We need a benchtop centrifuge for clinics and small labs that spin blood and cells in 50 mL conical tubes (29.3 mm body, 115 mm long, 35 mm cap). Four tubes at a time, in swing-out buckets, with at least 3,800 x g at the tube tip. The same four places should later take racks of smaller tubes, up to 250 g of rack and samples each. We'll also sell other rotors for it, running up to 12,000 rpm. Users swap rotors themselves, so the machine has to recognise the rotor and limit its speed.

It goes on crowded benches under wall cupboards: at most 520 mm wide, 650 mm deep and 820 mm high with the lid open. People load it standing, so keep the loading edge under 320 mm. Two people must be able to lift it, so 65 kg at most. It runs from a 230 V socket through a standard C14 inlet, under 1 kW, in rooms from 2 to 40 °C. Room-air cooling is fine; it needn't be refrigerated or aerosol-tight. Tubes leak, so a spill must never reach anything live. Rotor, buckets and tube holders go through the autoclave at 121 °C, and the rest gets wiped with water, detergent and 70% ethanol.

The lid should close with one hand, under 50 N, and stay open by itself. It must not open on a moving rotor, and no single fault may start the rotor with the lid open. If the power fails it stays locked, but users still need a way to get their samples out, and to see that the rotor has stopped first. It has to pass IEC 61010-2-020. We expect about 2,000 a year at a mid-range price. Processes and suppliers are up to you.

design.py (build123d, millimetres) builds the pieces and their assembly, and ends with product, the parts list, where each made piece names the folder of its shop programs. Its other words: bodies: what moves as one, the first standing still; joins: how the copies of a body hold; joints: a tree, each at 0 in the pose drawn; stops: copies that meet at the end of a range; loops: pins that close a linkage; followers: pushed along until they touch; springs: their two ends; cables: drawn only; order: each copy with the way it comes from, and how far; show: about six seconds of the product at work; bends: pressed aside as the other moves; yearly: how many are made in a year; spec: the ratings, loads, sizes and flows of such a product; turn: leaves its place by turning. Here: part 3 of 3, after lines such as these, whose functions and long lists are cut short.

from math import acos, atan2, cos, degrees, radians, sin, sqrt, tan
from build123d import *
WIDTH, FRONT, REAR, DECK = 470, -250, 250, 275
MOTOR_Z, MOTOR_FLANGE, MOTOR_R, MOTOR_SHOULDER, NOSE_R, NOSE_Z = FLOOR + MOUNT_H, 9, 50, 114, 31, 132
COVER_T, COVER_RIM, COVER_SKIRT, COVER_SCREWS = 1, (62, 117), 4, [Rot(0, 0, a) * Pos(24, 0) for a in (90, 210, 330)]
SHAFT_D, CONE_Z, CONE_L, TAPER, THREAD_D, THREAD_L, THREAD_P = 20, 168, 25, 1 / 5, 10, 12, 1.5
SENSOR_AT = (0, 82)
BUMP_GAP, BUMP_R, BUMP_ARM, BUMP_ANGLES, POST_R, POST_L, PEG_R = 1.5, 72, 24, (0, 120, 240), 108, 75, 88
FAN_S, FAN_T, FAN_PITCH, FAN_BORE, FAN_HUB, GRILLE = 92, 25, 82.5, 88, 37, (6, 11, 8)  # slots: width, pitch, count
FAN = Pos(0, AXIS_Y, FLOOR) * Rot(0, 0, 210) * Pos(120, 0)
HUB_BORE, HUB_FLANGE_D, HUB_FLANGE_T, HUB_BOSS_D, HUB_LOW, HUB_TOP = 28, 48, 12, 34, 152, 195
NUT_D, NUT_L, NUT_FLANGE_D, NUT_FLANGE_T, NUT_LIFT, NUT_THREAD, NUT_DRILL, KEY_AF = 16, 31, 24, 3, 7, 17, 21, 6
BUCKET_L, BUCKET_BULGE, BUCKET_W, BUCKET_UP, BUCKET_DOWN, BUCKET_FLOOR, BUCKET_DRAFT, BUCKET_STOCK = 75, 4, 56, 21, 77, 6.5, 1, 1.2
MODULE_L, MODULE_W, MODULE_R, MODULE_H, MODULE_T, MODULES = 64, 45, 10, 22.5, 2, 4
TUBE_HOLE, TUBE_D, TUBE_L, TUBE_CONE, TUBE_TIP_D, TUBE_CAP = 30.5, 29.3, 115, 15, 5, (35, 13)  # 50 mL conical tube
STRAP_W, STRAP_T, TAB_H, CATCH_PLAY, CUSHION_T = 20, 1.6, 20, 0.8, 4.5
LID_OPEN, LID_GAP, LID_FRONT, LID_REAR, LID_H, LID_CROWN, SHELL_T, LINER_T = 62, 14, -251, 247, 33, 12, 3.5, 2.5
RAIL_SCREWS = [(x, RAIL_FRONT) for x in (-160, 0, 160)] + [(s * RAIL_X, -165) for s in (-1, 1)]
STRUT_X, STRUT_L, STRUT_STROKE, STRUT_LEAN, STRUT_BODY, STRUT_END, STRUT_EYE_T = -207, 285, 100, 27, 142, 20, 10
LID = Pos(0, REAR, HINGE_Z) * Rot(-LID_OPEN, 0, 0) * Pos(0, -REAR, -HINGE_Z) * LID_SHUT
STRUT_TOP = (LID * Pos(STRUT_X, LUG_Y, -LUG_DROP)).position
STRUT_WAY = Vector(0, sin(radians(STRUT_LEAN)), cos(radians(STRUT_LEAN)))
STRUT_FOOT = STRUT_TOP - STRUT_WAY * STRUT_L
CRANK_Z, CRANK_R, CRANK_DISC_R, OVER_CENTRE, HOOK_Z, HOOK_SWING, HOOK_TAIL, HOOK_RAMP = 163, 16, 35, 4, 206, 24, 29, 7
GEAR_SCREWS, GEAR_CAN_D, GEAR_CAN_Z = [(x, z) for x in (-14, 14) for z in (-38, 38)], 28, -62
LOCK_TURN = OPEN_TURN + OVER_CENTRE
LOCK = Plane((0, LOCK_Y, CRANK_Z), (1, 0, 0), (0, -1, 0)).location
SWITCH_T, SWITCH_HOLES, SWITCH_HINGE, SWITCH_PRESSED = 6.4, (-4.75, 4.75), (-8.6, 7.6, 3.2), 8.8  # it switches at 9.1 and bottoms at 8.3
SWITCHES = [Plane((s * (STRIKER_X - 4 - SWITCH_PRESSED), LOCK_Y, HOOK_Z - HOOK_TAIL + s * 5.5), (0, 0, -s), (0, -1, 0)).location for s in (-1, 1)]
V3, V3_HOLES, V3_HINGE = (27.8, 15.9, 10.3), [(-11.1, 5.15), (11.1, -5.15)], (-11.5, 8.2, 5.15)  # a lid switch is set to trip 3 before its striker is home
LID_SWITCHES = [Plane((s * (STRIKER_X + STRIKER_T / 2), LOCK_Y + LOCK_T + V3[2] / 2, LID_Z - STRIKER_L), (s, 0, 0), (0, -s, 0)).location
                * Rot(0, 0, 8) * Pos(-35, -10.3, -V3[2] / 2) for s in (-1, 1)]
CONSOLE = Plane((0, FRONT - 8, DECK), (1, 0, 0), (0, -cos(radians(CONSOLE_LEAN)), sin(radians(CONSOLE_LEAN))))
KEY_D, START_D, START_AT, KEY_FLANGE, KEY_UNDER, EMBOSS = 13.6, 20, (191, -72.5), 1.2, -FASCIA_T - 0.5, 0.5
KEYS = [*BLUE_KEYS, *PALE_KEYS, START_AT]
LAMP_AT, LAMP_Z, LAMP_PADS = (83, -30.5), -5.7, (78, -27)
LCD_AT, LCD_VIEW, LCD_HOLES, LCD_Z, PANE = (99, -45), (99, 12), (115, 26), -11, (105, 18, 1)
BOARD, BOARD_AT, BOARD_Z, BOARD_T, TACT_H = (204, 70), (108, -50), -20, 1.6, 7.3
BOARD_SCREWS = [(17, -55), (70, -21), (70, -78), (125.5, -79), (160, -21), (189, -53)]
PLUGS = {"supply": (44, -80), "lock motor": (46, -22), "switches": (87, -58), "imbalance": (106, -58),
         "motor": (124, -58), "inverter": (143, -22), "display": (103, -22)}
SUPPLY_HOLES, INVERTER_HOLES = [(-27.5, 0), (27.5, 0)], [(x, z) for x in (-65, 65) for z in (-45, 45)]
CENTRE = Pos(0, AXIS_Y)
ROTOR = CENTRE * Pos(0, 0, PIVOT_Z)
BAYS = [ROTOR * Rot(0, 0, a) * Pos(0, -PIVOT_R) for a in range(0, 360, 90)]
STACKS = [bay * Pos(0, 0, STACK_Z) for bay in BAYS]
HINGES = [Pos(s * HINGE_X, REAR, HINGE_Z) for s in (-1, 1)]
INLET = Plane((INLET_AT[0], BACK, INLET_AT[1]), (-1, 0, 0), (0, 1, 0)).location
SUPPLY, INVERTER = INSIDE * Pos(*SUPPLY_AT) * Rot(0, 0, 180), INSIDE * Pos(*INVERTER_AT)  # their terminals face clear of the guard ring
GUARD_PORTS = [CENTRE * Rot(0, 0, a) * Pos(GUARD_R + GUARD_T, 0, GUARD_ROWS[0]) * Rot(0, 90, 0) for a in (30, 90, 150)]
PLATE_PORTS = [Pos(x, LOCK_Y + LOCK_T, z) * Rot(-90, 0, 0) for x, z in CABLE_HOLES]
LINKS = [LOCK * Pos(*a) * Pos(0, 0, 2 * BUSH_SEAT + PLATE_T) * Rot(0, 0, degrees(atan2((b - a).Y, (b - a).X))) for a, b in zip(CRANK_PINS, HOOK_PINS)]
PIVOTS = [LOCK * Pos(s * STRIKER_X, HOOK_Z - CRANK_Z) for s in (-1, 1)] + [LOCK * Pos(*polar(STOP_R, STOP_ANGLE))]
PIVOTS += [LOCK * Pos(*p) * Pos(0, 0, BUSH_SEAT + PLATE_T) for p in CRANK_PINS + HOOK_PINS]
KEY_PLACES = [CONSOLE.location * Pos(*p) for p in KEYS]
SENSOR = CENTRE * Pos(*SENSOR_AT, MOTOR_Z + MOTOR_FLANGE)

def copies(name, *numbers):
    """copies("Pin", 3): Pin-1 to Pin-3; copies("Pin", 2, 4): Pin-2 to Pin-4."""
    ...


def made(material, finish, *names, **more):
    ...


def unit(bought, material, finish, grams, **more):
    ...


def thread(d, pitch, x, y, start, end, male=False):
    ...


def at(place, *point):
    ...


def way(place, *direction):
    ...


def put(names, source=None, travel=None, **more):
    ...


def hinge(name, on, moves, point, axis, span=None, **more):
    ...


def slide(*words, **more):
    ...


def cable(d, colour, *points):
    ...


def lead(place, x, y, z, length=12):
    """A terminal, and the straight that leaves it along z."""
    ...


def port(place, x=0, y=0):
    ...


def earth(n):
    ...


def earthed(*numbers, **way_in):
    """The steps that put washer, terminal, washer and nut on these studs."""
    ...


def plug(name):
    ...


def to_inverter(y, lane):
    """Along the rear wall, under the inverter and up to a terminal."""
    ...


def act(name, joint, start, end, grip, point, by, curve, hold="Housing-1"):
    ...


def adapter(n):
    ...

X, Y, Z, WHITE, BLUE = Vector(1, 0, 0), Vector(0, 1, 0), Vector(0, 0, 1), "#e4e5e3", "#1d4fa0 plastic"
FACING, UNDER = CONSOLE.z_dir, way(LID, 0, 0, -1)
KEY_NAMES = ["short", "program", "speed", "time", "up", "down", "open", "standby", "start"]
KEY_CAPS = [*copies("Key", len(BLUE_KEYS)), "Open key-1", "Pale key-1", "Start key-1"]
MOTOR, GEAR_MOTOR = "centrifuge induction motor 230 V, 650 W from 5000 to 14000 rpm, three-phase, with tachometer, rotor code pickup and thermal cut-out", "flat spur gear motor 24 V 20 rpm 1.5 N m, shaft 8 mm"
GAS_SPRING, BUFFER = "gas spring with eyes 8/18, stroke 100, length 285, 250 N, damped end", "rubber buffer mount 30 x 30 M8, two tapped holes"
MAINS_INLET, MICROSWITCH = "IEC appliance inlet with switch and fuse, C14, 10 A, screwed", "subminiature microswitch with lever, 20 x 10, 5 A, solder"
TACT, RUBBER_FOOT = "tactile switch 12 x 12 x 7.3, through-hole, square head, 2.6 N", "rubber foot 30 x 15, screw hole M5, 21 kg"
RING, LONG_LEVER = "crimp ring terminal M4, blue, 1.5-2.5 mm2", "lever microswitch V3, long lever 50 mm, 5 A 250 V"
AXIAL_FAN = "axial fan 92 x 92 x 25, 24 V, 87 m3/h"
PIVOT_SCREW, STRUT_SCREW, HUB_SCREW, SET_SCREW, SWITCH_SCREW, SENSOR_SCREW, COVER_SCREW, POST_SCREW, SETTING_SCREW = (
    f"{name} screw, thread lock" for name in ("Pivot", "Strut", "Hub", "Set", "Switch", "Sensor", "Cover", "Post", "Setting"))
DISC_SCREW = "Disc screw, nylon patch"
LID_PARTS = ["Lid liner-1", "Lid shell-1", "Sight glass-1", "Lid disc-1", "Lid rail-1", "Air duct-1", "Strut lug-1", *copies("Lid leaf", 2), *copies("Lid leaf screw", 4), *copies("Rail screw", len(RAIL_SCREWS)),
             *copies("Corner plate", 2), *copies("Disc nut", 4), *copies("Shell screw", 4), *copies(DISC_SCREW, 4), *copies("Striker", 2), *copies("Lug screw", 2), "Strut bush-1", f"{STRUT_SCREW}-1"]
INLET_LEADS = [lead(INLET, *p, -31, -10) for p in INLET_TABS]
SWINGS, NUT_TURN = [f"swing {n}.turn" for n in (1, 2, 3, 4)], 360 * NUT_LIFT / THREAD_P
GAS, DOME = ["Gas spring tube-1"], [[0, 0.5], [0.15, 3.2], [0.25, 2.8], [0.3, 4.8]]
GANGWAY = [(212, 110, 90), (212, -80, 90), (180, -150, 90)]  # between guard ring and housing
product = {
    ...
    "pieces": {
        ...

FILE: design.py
        **made("mild steel S235", "zinc steel", "Lock plate", "Link", "Crank", "Release socket", "Striker", "Strut lug", "Strut stand", "Bump ring"),
        **made("structural steel S355", "zinc steel", "Hook", "Corner plate"),
        **made("stainless steel 304", "stainless steel", "Bowl", "Motor cover"),
        **made("stainless steel 303", "stainless steel", "Rotor hub", "Rotor nut", "Hinge pin"),
        **made("brass C360", "brass", "Pivot bush", "Strut bush"),
        **made("aluminium 7075-T6", "anodised aluminium", "Rotor cross", "Bucket", "Deck leaf", "Lid leaf"),
        **made("aluminium 6061-T6", "#202226 anodised", "Hub cap"),
        **made("PC-ABS V0", f"{WHITE} plastic", "Fascia", "Panel", "Lid shell", "Lid disc", "Lid rail", "Air duct"),
        **made("PC", BLUE, "Key", "Start key"),
        "Pale key": {"folder": "key", "material": "PC", "finish": "#dfe2f0 plastic"},
        "Open key": {"folder": "key", "material": "PC", "finish": "#c8ccff, lit"},  # opal
        **made("PET", "clear", "Panel film", flexible=True),
        **made("PET", "yellow plastic", "Release label", flexible=True),  # self-adhesive, printed on its back
        **made("PC", "clear", "Display pane"),
        **made("PC", "#15171a plastic", "Sight glass"),  # smoked and see-through
        **made("PP", "#1c1fa8 plastic", "Adapter module", "Tube cushion"),
        **made("PP", "black plastic", "Adapter carrier", flexible=True),
        **made("rubber EPDM", "black rubber", "Motor boot", "Striker guide", "Strut grommet"),
        **made("foam", "dark grey foam", "Deck gasket"),  # closed cells, self-adhesive
        **made("FR4", "green", "Control board"),
        **{f"{name} screw": {"bought": "ISO7380 M5x10"} for name in ("Foot", "Lock plate", "Housing", "Stand")},
        **{name: {"bought": "ISO7380 M5x12"} for name in (PIVOT_SCREW, "Deck leaf screw")},
        **{name: {"bought": "ISO7380 M5x16"} for name in (STRUT_SCREW, "Lid leaf screw", "Lug screw")},
        **{name: {"bought": "ISO7045 M4x8", "finish": "stainless steel"} for name in (SENSOR_SCREW, COVER_SCREW, DISC_SCREW)},
        **{f"{name} screw": {"bought": "TAPPING 4.2x16"} for name in ("Fascia", "Shell")},
        **{f"{name} screw": {"bought": "TAPPING 2.9x9.5"} for name in ("Display", "Board", "Rail")},
        **{name: {"bought": size} for name, size in {
            "Mount screw, thread lock": "ISO7380 M8x12", "Motor screw, thread lock": "ISO4762 M8x16", "Inverter screw": "ISO7045 M4x10", "Inlet screw": "ISO10642 M3x8",
            "Supply screw": "ISO7045 M3x8", "Lock motor screw": "ISO7045 M3x8", SWITCH_SCREW: "ISO7045 M2x12", "Switch nut": "ISO4032 M2", "Lid switch screw": "ISO7045 M3x14", SET_SCREW: "ISO4026 M4x5",
            "Earth stud": "STUD M4x12", "Earth nut": "ISO4032 M4", "Clinch nut": "CLINCH M5", "Disc nut": "CLINCH M4", "Hinge clip": "DIN6799 5",
            POST_SCREW: "ISO7380 M6x12", "Fan screw": "TAPPING 4.8x13", SETTING_SCREW: "ISO7045 M3x16", "Setting nut": "ISO4032 M3", "Code magnet": "MAGNET 3x3"}.items()},  # the magnets are SmCo, for the autoclave
        "Lid lamp": {"bought": "LED 3", "finish": "#2038ff, lit"},
        "Rim seal": unit("extruded edge seal with a side bulb 15 x 14, for 1.5 mm sheet, spliced into a ring", "rubber EPDM", "black rubber", 155, flexible=True),  # 45 Shore A
        "Bump ring post": unit("hexagon standoff M6 x 75, female-female, 10 across flats, steel", "zinc steel", "zinc steel", 46, threads=[thread(6, 1, 0, 0, 0, 12), thread(6, 1, 0, 0, POST_L, POST_L - 12)]),
        "Fan frame": unit(AXIAL_FAN, "pbt, glass-filled", "black plastic", 55),
        "Fan rotor": unit(AXIAL_FAN, "pbt, glass-filled", "dark grey plastic", 45),
        HUB_SCREW: unit("countersunk screw DIN 965 M3 x 45, A2, cross recess", "stainless steel 304", "stainless steel", 2.6, threads=[thread(3, 0.5, 0, 0, -2, -45, True)]),
        "Weld stud": unit("capacitor discharge weld stud ISO 13918 PT M4 x 10, A2", "stainless steel 304", "stainless steel", 1, threads=[thread(4, 0.7, 0, 0, 0.8, 10, True)]),
        "Bowl peg": unit("capacitor discharge weld pin ISO 13918 UT 4 x 10, A2", "stainless steel 304", "stainless steel", 1),
        "Supply washer": unit("heavy washer DIN 7349 3.2 x 9 x 1", "zinc steel", "zinc steel", 0.4),  # a screw may enter the supply by 2 at most
        "Foot": unit(RUBBER_FOOT, "rubber", "light grey rubber", 10),
        "Foot washer": unit(RUBBER_FOOT, "zinc steel", "zinc steel", 0.8),
        **{f"Mount {side} plate": unit(BUFFER, "zinc steel", "zinc steel", 14, threads=[thread(8, 1.25, 0, 0, 0, 8)]) for side in ("lower", "upper")},
        "Mount rubber": unit(BUFFER, "rubber, 55 shore a", "black", 21, flexible=True),
        "Motor": unit(MOTOR, "aluminium", "aluminium", 5900, threads=[thread(4, 0.7, *tuple(p.position)[:2], NOSE_Z, NOSE_Z - 10) for p in COVER_SCREWS]
                      + [thread(4, 0.7, SENSOR_AT[0] + 14, SENSOR_AT[1], MOTOR_Z + MOTOR_FLANGE, MOTOR_Z)]),
        "Motor shaft": unit(MOTOR, "alloy steel 42CrMo4", "steel", 380, threads=[thread(THREAD_D, THREAD_P, 0, 0, CONE_Z + CONE_L, CONE_Z + CONE_L + THREAD_L, True)]),
        "Imbalance sensor": unit("accelerometer 5 V, +-5 g, analogue, potted", "pbt", "black plastic", 8),
        "Mains inlet": unit(MAINS_INLET, "pa6", "black plastic", 28),  # fuse T 6.3 A
        "Mains rocker": unit(MAINS_INLET, "pc", "black plastic", 1.5),
        "Toothed washer": unit("toothed lock washer DIN 6798 A 4.3", "spring steel", "zinc steel", 0.2),
        "Earth terminal": unit(RING, "copper, tinned", "tin", 0.74),
        "Earth terminal sleeve": unit(RING, "pvc", "blue plastic", 0.09),
        "Cable bushing": unit("snap bushing for a 20 mm hole, bore 16, panel to 4.8 mm", "pa66", "black plastic", 1),
        "Power supply": unit("enclosed power supply 24 V 25 W, 1.1 A, 78 x 51 x 28", "aluminium", "aluminium", 170, threads=[thread(3, 0.5, *p, 0, 2.6) for p in SUPPLY_HOLES]),
        "Inverter": unit("cold-plate frequency inverter 230 V 750 W, 0 to 500 Hz, with mains filter, brake resistor and standstill contact", "aluminium", "aluminium", 950,
                         threads=[thread(4, 0.7, *p, 0, 7) for p in INVERTER_HOLES]),
        "Lock motor": unit(GEAR_MOTOR, "zinc alloy", "zinc alloy", 260, threads=[thread(3, 0.5, *p, 0, -8) for p in GEAR_SCREWS]),
        "Lock motor shaft": unit(GEAR_MOTOR, "steel", "steel", 14),
        "Lock switch": unit(MICROSWITCH, "pbt", "black plastic", 1.3),
        "Lock switch lever": unit(MICROSWITCH, "stainless steel 301", "stainless steel", 0.15),
        "Lock switch tags": unit(MICROSWITCH, "brass", "silver-plated", 0.28),
        "Lid switch": unit(LONG_LEVER, "pbt", "black plastic", 6.1),
        "Lid switch lever": unit(LONG_LEVER, "stainless steel 304", "stainless steel", 1),
        "Key switch": unit(TACT, "pa6", "black plastic", 0.85),
        "Key switch button": unit(TACT, "pom", "grey plastic", 0.12),
        "Display": unit("character LCD module 1601 large, 16 x 1, 122 x 33, 5 V, backlit", "glass and acrylic light guide", "#b4c4f0, lit", 50),
        "Release cap": unit("hole plug 12 mm, flat head 15.5, panel 0.8 to 3.2", "pa66", f"{WHITE} plastic", 0.6),
        "Gas spring tube": unit(GAS_SPRING, "mild steel S235", "black paint", 110),
        "Gas spring rod": unit(GAS_SPRING, "steel C35", "chrome", 75),
        "Tube": unit("conical centrifuge tube 50 mL with cap, filled", "PP", "clear", 65, prop=True),
    },
    "bodies": {
        "frame": ["Chassis-1"],
        "lid": LID_PARTS,
        "spring tube": ["Gas spring tube-1"],
        "spring rod": ["Gas spring rod-1"],
        "rotor": ["Motor shaft-1", "Rotor cross-1", "Rotor hub-1", "Hub cap-1", *copies("Code magnet", 4), *copies(HUB_SCREW, 4)],  # with its nut undone, it lifts off the shaft
        "nut": ["Rotor nut-1"],
        "bucket 1": ["Bucket-1"],
        "adapter": adapter(1),  # the other three lift out alike
        **{f"bucket {n}": [f"Bucket-{n}", *adapter(n)] for n in (2, 3, 4)},
        **{f"tube {n}": [f"Tube-{n}"] for n in (1, 2)},
        "crank": ["Crank-1", "Lock motor shaft-1", "Release socket-1", f"{SET_SCREW}-1", *copies("Pivot bush", 4, 5), *copies(PIVOT_SCREW, 4, 5)],
        **{f"hook {n}": [f"Hook-{n}", f"Pivot bush-{n + 5}", f"{PIVOT_SCREW}-{n + 5}"] for n in (1, 2)},
        **{f"link {n}": [f"Link-{n}"] for n in (1, 2)},
        **{f"lever {n}": [f"Lock switch lever-{n}"] for n in (1, 2)},
        **{f"lid lever {n}": [f"Lid switch lever-{n}"] for n in (1, 2)},
        "fan": ["Fan rotor-1"],
        **{f"{name} key": [cap, f"Key switch button-{n}"] for n, (name, cap) in enumerate(zip(KEY_NAMES, KEY_CAPS), 1)},
        "rocker": ["Mains rocker-1"],
    },

    "joins": [
        ["Guard ring-1", "Chassis-1", "weld"],  # stitch welds, outside
        ["Release socket-1", "Crank-1", "solder"],  # silver-brazed by torch
        *[["Bowl-1", stud, "weld"] for stud in ("Weld stud-1", *copies("Bowl peg", 2))],  # shot on from below
        *[[stud, sheet, "press"] for stud, sheet in zip(copies("Earth stud", 4), ["Chassis-1"] * 3 + ["Housing-1"])],  # studs and nuts clinch into their sheets
        *[[nut, sheet, "press"] for nut, sheet in zip(copies("Clinch nut", 10), ["Housing-1"] * 4 + ["Lock plate-1"] * 6)],
        *[[nut, "Lid liner-1", "press"] for nut in copies("Disc nut", 4)],
        *[[pad, "Housing-1", "snap"] for pad in ("Rim seal-1", "Strut grommet-1", *copies("Striker guide", 2))],
        *[[bushing, sheet, "snap"] for bushing, sheet in zip(copies("Cable bushing", 5), ["Guard ring-1"] * 3 + ["Lock plate-1"] * 2)],
        ["Motor boot-1", "Bowl-1", "snap"], ["Motor boot-1", "Motor-1", "snap"], ["Release cap-1", "Fascia-1", "snap"],  # the cap is prised out for the key
        *[[piece, "Panel-1", "glue"] for piece in ("Fascia-1", "Panel film-1", "Display pane-1", "Lid lamp-1")], ["Sight glass-1", "Lid shell-1", "glue"], ["Deck gasket-1", "Fascia-1", "glue"], ["Release label-1", "Fascia-1", "glue"],
        ["Air duct-1", "Lid liner-1", "glue"],  # bedded in silicone
        *[[switch, "Control board-1", "solder"] for switch in copies("Key switch", len(KEYS))],
        *[[cap, f"Key switch button-{n}", "press"] for n, cap in enumerate(KEY_CAPS, 1)],
        *[[clip, f"Hinge pin-{1 + k // 2}", "snap"] for k, clip in enumerate(copies("Hinge clip", 4))],
        *[[magnet, "Rotor hub-1", "glue"] for magnet in copies("Code magnet", 4)],  # potted in epoxy
        *[[adapter(n)[-1], adapter(n)[0], "snap"] for n in (1, 2, 3, 4)],
        *[[adapter(n)[k], adapter(n)[below], "rests"] for n in (1, 2, 3, 4) for k, below in ((1, 0), (2, 0), (3, 2), (4, 3))],
        *[[adapter(n)[0], f"Bucket-{n}", "rests"] for n in (2, 3, 4)],
    ],
    "joints": [
        hinge("lid", "frame", "lid", HINGES[0].position, X, [0, LID_OPEN]),
        hinge("spring foot", "frame", "spring rod", STRUT_FOOT, X),
        slide("spring stroke", "spring rod", "spring tube", STRUT_TOP, STRUT_WAY, [-STRUT_STROKE, 0]),
        hinge("lock", "frame", "crank", LOCK.position, Y, [0, LOCK_TURN], after={"lid": LID_OPEN}),
        *[hinge(f"hook {n}", "frame", f"hook {n}", PIVOTS[n - 1].position, Y) for n in (1, 2)],
        *[hinge(f"link {n}", "crank", f"link {n}", LINKS[n - 1].position, Y) for n in (1, 2)],
        *[hinge(f"switch {n}", "frame", f"lever {n}", at(p, *SWITCH_HINGE), way(p, 0, 0, -1), [0, 10.5]) for n, p in enumerate(SWITCHES, 1)],
        *[hinge(f"lid switch {n}", "frame", f"lid lever {n}", at(p, *V3_HINGE), way(p, 0, 0, -1), [0, 6.8]) for n, p in enumerate(LID_SWITCHES, 1)],
        hinge("fan", "frame", "fan", FAN.position, Z),
        hinge("spin", "frame", "rotor", ROTOR.position, Z),
        hinge("rotor nut", "rotor", "nut", ROTOR.position, Z, [0, NUT_TURN], type="screw", pitch=THREAD_P),  # it turns on for 3 mm more, jacks the rotor up and leaves the thread
        *[hinge(f"swing {n}", "rotor", f"bucket {n}", p.position, Z, {"slide": [0, 100], "turn": [0, 90]}, type="turn-slide", about=way(p, -1, 0, 0), holds_by="load", comes_out=True)
          for n, p in enumerate(BAYS, 1)],  # a bucket lifts off its pins, and swings on them
        slide("adapter", "bucket 1", "adapter", STACKS[0].position, Z, [0, 100], comes_out=True),
        *[slide(f"tube {n}", f"bucket {2 * n}", f"tube {n}", STACKS[2 * n - 1].position, Z, [0, 100], comes_out=True) for n in (1, 2)],
        *[slide(f"{name} key", "frame", f"{name} key", p.position, -FACING, [0, 0.3]) for name, p in zip(KEY_NAMES, KEY_PLACES)],
        hinge("mains switch", "frame", "rocker", at(INLET, 0, 14, 2), way(INLET, 0, 1, 0), [0, 18]),
    ],
    "loops": [
        {"between": ["spring tube", "lid"], "at": STRUT_TOP, "axis": X},
        *[{"between": [f"link {n}", f"hook {n}"], "at": PIVOTS[n + 4].position, "axis": Y} for n in (1, 2)],
    ],
    "bends": [["Rim seal-1", "Lid disc-1"]],
    "springs": [{"copy": "Gas spring rod-1", "from": ["frame", STRUT_FOOT], "to": ["lid", STRUT_TOP]}],  # no coil, but gas: 250 N open, 315 N shut
    "stops": [
        {"joint": "lid", "at": 0, "between": ["Gas spring tube-1", "Gas spring rod-1"]},
        {"joint": "lid", "at": LID_OPEN, "between": ["Lid disc-1", "Rim seal-1"]},  # a soft stop; 0.5 mm on, the strikers land on the lock plate
        *[{"joint": "lock", "at": end, "between": ["Crank-1", "Pivot bush-3"]} for end in (0, LOCK_TURN)],
        {"joint": "rotor nut", "at": 0, "between": ["Rotor nut-1", "Rotor hub-1"]},
        {"joint": "rotor nut", "at": NUT_TURN, "between": ["Rotor nut-1", "Hub cap-1"]},
    ],
    "followers": [*[{"joint": f"switch {n}", "between": [f"Lock switch lever-{n}", f"Hook-{n}"], "toward": -1} for n in (1, 2)],
                  *[{"joint": f"lid switch {n}", "between": [f"Lid switch lever-{n}", f"Striker-{n}"], "toward": -1} for n in (1, 2)]],
    "cables": [
        cable(3, "green", *INLET_LEADS[0], (-140, 215, 85), *earth(1)),  # the mains earth has a stud to itself; the lid holds nothing electric and has no earth lead
        cable(2, "green", *lead(SUPPLY, 32, 1, 14), (-120, 215, 125), *earth(2)),
        cable(2, "green", *earth(2)[::-1], (-30, 228, 105), *to_inverter(-5, 18)),
        cable(2, "green", *earth(4)[::-1], (215, 110, 45), (150, 190, 70), (-20, 225, 100), *earth(3)),
        cable(2, "green", *earth(5)[::-1], (-120, 85, 70), *port(GUARD_PORTS[2], 0, 3)[::-1], (-140, 165, 45), (-70, 205, 100), *earth(3)),
        cable(3, "black", at(FAN, 0, -FAN_S / 2, 2), at(FAN, 0, -FAN_S / 2 - 15, 6), (-130, 80, 42), *port(GUARD_PORTS[2], 0, -3)[::-1], (-165, 160, 110), *lead(SUPPLY, 32, -8, 14)[::-1]),
        *[wire for k, colour in enumerate(("brown", "blue")) for wire in (
            cable(3, colour, *INLET_LEADS[1 + k], *INLET_LEADS[3 + k][::-1]),
            cable(3, colour, *INLET_LEADS[5 + k], *lead(SUPPLY, 32, 19 - 9 * k, 14)[::-1]),
            cable(3, colour, *INLET_LEADS[5 + k], (-90, 212, 115 + 5 * k), *to_inverter(10 * k - 25, 10 + 4 * k)))],
        cable(8, "grey", *to_inverter(-42, 0)[::-1], *port(GUARD_PORTS[1]), (0, 120, 78), (0, 90, 78), (0, 77, 78)),  # three phases and earth
        cable(4, "black", *lead(SUPPLY, 32, -15, 14), (-100, 208, 240), (150, 190, 240), *GANGWAY, *port(PLATE_PORTS[0], -3), *plug("supply")),
        cable(5, "grey", *lead(INVERTER, 73, 35, 21), (200, 180, 190), *GANGWAY, *port(PLATE_PORTS[1], -3), *plug("inverter")),
        cable(5, "grey", (18, 70, 78), (40, 75, 78), (105, 74, 66), *port(GUARD_PORTS[0], 3)[::-1], *GANGWAY, *port(PLATE_PORTS[1], 3), *plug("motor")),
        cable(3.5, "black", *lead(SENSOR, 0, 0, 10, 5), (70, 100, 68), *port(GUARD_PORTS[0], -3)[::-1], *GANGWAY, *port(PLATE_PORTS[0], 3), *plug("imbalance")),
        cable(4, "black", *lead(LOCK, 0, GEAR_CAN_Z, 35, 8), (30, -232, 130), *plug("lock motor")),
        *[cable(3, "black", at(p, 0.8, -8, 3.2), at(p, 0.8, -20, 8), *route, *plug("switches")) for p, route in zip(SWITCHES, ([(-60, -222, 135), (20, -222, 140)], [(120, -220, 160)]))],
        *[cable(3, "black", *[at(p, -9, y, V3[2] / 2) for y in (-14, -28)], *route, (130, -165, 130), *port(PLATE_PORTS[0], 0, side), *plug("switches"))
          for p, side, route in zip(LID_SWITCHES, (-4, 4), ([(-100, -180, 205), (0, -182, 225), (100, -178, 200)], []))],
        cable(4, "grey", *lead(CONSOLE.location, *PLUGS["display"], BOARD_Z - BOARD_T, -18),  # from the board's back, round its upper edge
              *[at(CONSOLE.location, LCD_AT[0], y, z) for y, z in ((-10, -36), (-11, -18), (-22, -15), (LCD_AT[1] + 14, LCD_Z - 1.6))]),
        *[cable(1, colour, *[at(CONSOLE.location, x + s * 1.25, y, z) for x, y, z in ((*LAMP_AT, LAMP_Z - 3.5), (LAMP_AT[0] - 2, LAMP_PADS[1] + 1, LAMP_Z - 4), (*LAMP_PADS, -16), (*LAMP_PADS, BOARD_Z))])
          for s, colour in ((-1, "black"), (1, "red"))],
    ],
    "order": [
        put("Chassis-1"), put("Guard ring-1", Z, 300), put(copies("Earth stud", 3), Y, 15), *[put(f"Cable bushing-{n}", path=[way(p, 0, 0, 15), X * 250]) for n, p in enumerate(GUARD_PORTS, 1)],
        *[{"group": f"foot {n}", "steps": [put([f"Foot-{n}", f"Foot washer-{n}"])]} for n in (1, 2, 3, 4)],
        put([f"@foot {n}" for n in (1, 2, 3, 4)], -Z, 20), put(copies("Foot screw", 4), -Z, 30),
        *[put([f"Mount lower plate-{n}", f"Mount rubber-{n}", f"Mount upper plate-{n}"], Z, 300) for n in (1, 2, 3)], put(copies("Mount screw, thread lock", 3), -Z, 20),
        put(["Fan frame-1", "Fan rotor-1"], Z, 300), put(copies("Fan screw", 4), -Z, 20),
        put(["Motor-1", "Motor shaft-1"], Z, 300), put(copies("Motor screw, thread lock", 3), Z, 250), put("Imbalance sensor-1", Z, 250), put(f"{SENSOR_SCREW}-1", Z, 250),
        put(copies("Bump ring post", 3), Z, 300), put(copies(POST_SCREW, 3), -Z, 20), put("Bump ring-1", Z, 200), put(copies(POST_SCREW, 4, 6), Z, 200),
        put(["Mains inlet-1", "Mains rocker-1"], Y, 40), put(copies("Inlet screw", 2), Y, 20),
        *earthed(1, 2, 3, path=[-Y * 15, Z * 70, -X * 200]),
        put("Power supply-1", -X, 200), put(copies("Supply washer", 2), Y, 20), put(copies("Supply screw", 2), Y, 20), put("Inverter-1", X, 220), put(copies("Inverter screw", 4), Y, 20),
        put("Strut stand-1", -X, 60), put(copies("Stand screw", 2), -Z, 20),
        put(["Gas spring tube-1", "Gas spring rod-1"], -X, 50), put("Strut bush-2", -X, 40), put(f"{STRUT_SCREW}-2", -X, 40),
        {"group": "console", "steps": [
            put("Fascia-1"), put("Panel-1", FACING, 30), put("Display pane-1", FACING, 10), put("Panel film-1", FACING, 10), put(["Display-1", "Lid lamp-1"], -FACING, 60), put(copies("Display screw", 4), -FACING, 60),
            {"group": "keys", "steps": [put("Control board-1"), *[put([f"Key switch-{n}", f"Key switch button-{n}"], FACING, 15) for n in range(1, len(KEYS) + 1)], put(KEY_CAPS, FACING, 15)]},
            put("@keys", -FACING, 50), put(copies("Board screw", len(BOARD_SCREWS)), -FACING, 50), put("Release cap-1", -Y, 20), put("Deck gasket-1", Z, 10), put("Release label-1", -Y, 20)]},
        {"group": "lock", "steps": [
            put("Lock plate-1"), put(copies("Clinch nut", 5, 7), path=[Z * 10, -Y * 50]), put(copies("Clinch nut", 8, 10), Y, 15), put(copies("Cable bushing", 4, 5), Y, 15),
            put(["Lock motor-1", "Lock motor shaft-1"], Y, 50), put(copies("Lock motor screw", 4), -Y, 50),
            *[put([f"Lock switch-{n}", f"Lock switch lever-{n}", f"Lock switch tags-{n}"], -Y, 50) for n in (1, 2)], *[put([f"Lid switch-{n}", f"Lid switch lever-{n}"], Y, 50) for n in (1, 2)],
            put(copies(SWITCH_SCREW, 4), -Y, 50), put(copies("Switch nut", 4), Y, 20), put([*copies("Lid switch screw", 2), *copies(SETTING_SCREW, 2)], Y, 30), put(copies("Setting nut", 2), -Y, 50),
            {"group": "crank", "steps": [put("Crank-1"), put("Release socket-1", -Y, 15)]},
            put(copies("Pivot bush", 3), -Y, 50), put("@crank", -Y, 50), put(f"{SET_SCREW}-1", Z, 100), put(copies("Hook", 2), -Y, 50), put(copies(PIVOT_SCREW, 3), -Y, 50),
            put(copies("Pivot bush", 4, 7), -Y, 50), put(copies("Link", 2), -Y, 50), put(copies(PIVOT_SCREW, 4, 7), -Y, 50),
            put("@console", -Y, 80), put(copies("Fascia screw", 4), Y, 60)]},
        put("@lock", -Y, 80), put(copies("Lock plate screw", 3), -Z, 20),
        {"group": "bowl", "steps": [put("Bowl-1"), put(["Weld stud-1", *copies("Bowl peg", 2)], -Z, 15), *earthed(5, source=-Z, travel=15)]},
        put("@bowl", Z, 200), put("Motor boot-1", Z, 200), put("Motor cover-1", Z, 150), put(copies(COVER_SCREW, 3), Z, 150),
        {"group": "housing", "steps": [
            put("Housing-1"), put(copies("Clinch nut", 4), path=[Z * 10, -Y * 300]), put("Earth stud-4", -Z, 15), *earthed(4, path=[Z * 15, -Y * 300]),
            put(["Rim seal-1", "Strut grommet-1", *copies("Striker guide", 2)], Z, 20)]},
        put("@housing", path=[STRUT_WAY * 110, Z * 250]), put(copies("Housing screw", 4), -Z, 20), put(copies("Housing screw", 5, 8), Y, 20),
        put(copies("Deck leaf", 2), Z, 20), put(copies("Deck leaf screw", 4), Z, 20),
        {"group": "lid", "steps": [
            put("Lid liner-1"), put([*copies("Disc nut", 4), *copies("Striker", 2), *copies("Corner plate", 2)], -UNDER, 60), put("Air duct-1", -UNDER, 60),
            put("Lid rail-1", UNDER, 50), put(copies("Rail screw", len(RAIL_SCREWS)), -UNDER, 60),
            {"group": "shell", "steps": [put("Lid shell-1"), put("Sight glass-1", UNDER, 60)]}, put("@shell", -UNDER, 40), put(copies("Shell screw", 4), UNDER, 50),
            put(["Lid disc-1", "Strut lug-1", *copies("Lid leaf", 2)], UNDER, 50),
            put([*copies(DISC_SCREW, 4), *copies("Lug screw", 2), *copies("Lid leaf screw", 4)], UNDER, 50)]},
        put("@lid", -UNDER, 60), put("Hinge pin-1", -X, 110), put("Hinge pin-2", X, 110), put(copies("Hinge clip", 4), Y, 40), put("Strut bush-1", -X, 40), put(f"{STRUT_SCREW}-1", -X, 40),
        {"group": "rotor", "steps": [
            put("Rotor hub-1"), put(copies("Code magnet", 4), -Z, 10), put("Rotor cross-1", Z, 30), put("Rotor nut-1", Z, 30), put("Hub cap-1", Z, 30), put(copies(HUB_SCREW, 4), Z, 60)]},
        put("@rotor", Z, 130),  # its captive nut is screwed down as it sinks onto the cone
        put(copies("Bucket", 4), Z, 170),
        *[put(list(layer), Z, 170) for layer in zip(*map(adapter, (1, 2, 3, 4)))], put(copies("Tube", 2), Z, 170),
    ],
    "show": [
        {"light": True, "seconds": 0.3},
        {"move": {"spin": 360, **dict.fromkeys(SWINGS, 90)}, "seconds": 1.5},
        {"move": {"spin": 720, **dict.fromkeys(SWINGS, 0)}, "seconds": 1.2},
        {"move": {"lid": LID_OPEN}, "seconds": 1.2}, {"move": {"lock": LOCK_TURN}, "seconds": 0.5}, {"move": {"start key": 0.3}, "seconds": 0.2},
        {"move": {"start key": 0, "spin": 1800, **dict.fromkeys(SWINGS, 90)}, "seconds": 1},
    ],
    "spec": {
        "size": [WIDTH, None, 740], "grams": 55000, "volts": 230, "watts": 900, "rpm": 5000, "rcf": 4400, "range_c": [2, 121],  # it runs at 2 to 40 C; only rotor, buckets and adapters see 121
        "mates": [["Adapter module-4", "tube 50 hole"]],
        "wetted": ["Tube-1", "Adapter module-1", "Adapter carrier-1", "Tube cushion-1", "Bucket-1", "Rotor cross-1", "Bowl-1"], "meets": ["water", "ethanol", "autoclave"],  # the bowl is only wiped
        "loads": [{"joint": "lid", "newtons": 100}],
        "work": [{"drive": "lock", "by": "motor", "out": "hook 2", "travel": HOOK_SWING, "newtons": 1000, "rated": 1500}],
        "acts": [
            act("mains switch on", "mains switch", 0, 18, "Mains rocker-1", at(INLET, 7, 14, 6), ["rocker spring"], [[0, 14], [7, 28], [10, -7], [18, 28]]),
            act("key press", "open key", 0, 0.3, "Open key-1", at(KEY_PLACES[6], 0, 0, EMBOSS), ["switch dome", "film"], DOME),
            act("door open", "lid", LID_OPEN, 0, "Lid shell-1", at(LID, 0, LID_FRONT + 2, 0), GAS, [[LID_OPEN, -4], [30, -15], [0, -19]]),
            act("rotor fix", "rotor nut", NUT_TURN, 0, "Rotor nut-1", at(CENTRE, NUT_D / 2, 0, HUB_TOP + NUT_L - 3), [["Rotor nut-1", "Rotor hub-1"], "thread"],
                [[NUT_TURN, 20], [30, 30], [0, 5000]], hold="Rotor cross-1"),
            act("bucket swing check", SWINGS[0], 0, 90, "Bucket-1", at(BAYS[0], 0, -BUCKET_W / 2, BUCKET_UP - 3), ["grease"], [[0, 0.1], [45, 2.4], [90, 3.4]], hold="Rotor cross-1"),
            act("bucket hang", "swing 3.slide", 100, 0, "Bucket-3", at(BAYS[2], 0, BUCKET_W / 2, BUCKET_UP - 5), [], [[100, -3.3], [0, -3.3]], hold="Rotor cross-1"),
            act("lift adapter", "adapter", 0, 100, "Adapter carrier-1", at(STACKS[0], MODULE_L / 2 - 1, 0, MODULES * MODULE_H + TAB_H - 5), [], [[0, 0.7], [100, 0.7]], hold="Bucket-1"),
            act("tube from hole", "tube 1", 0, 100, "Tube-1", at(STACKS[1], TUBE_CAP[0] / 2, 0, CUSHION_T + TUBE_L - 6), [], [[0, 0.7], [100, 0.7]], hold="Bucket-2"),
            act("door close", "lid", 0, LID_OPEN, "Lid shell-1", at(LID, 0, LID_FRONT + 25, LID_H), [*GAS, ["Rim seal-1", "Lid disc-1"]], [[0, 26], [30, 22], [LID_OPEN - 2, 11], [LID_OPEN - 0.25, 36], [LID_OPEN, 36]]),
            act("key press start", "start key", 0, 0.3, "Start key-1", at(KEY_PLACES[-1], 0, 0, EMBOSS), ["switch dome", "film"], DOME),
        ],
    },
}
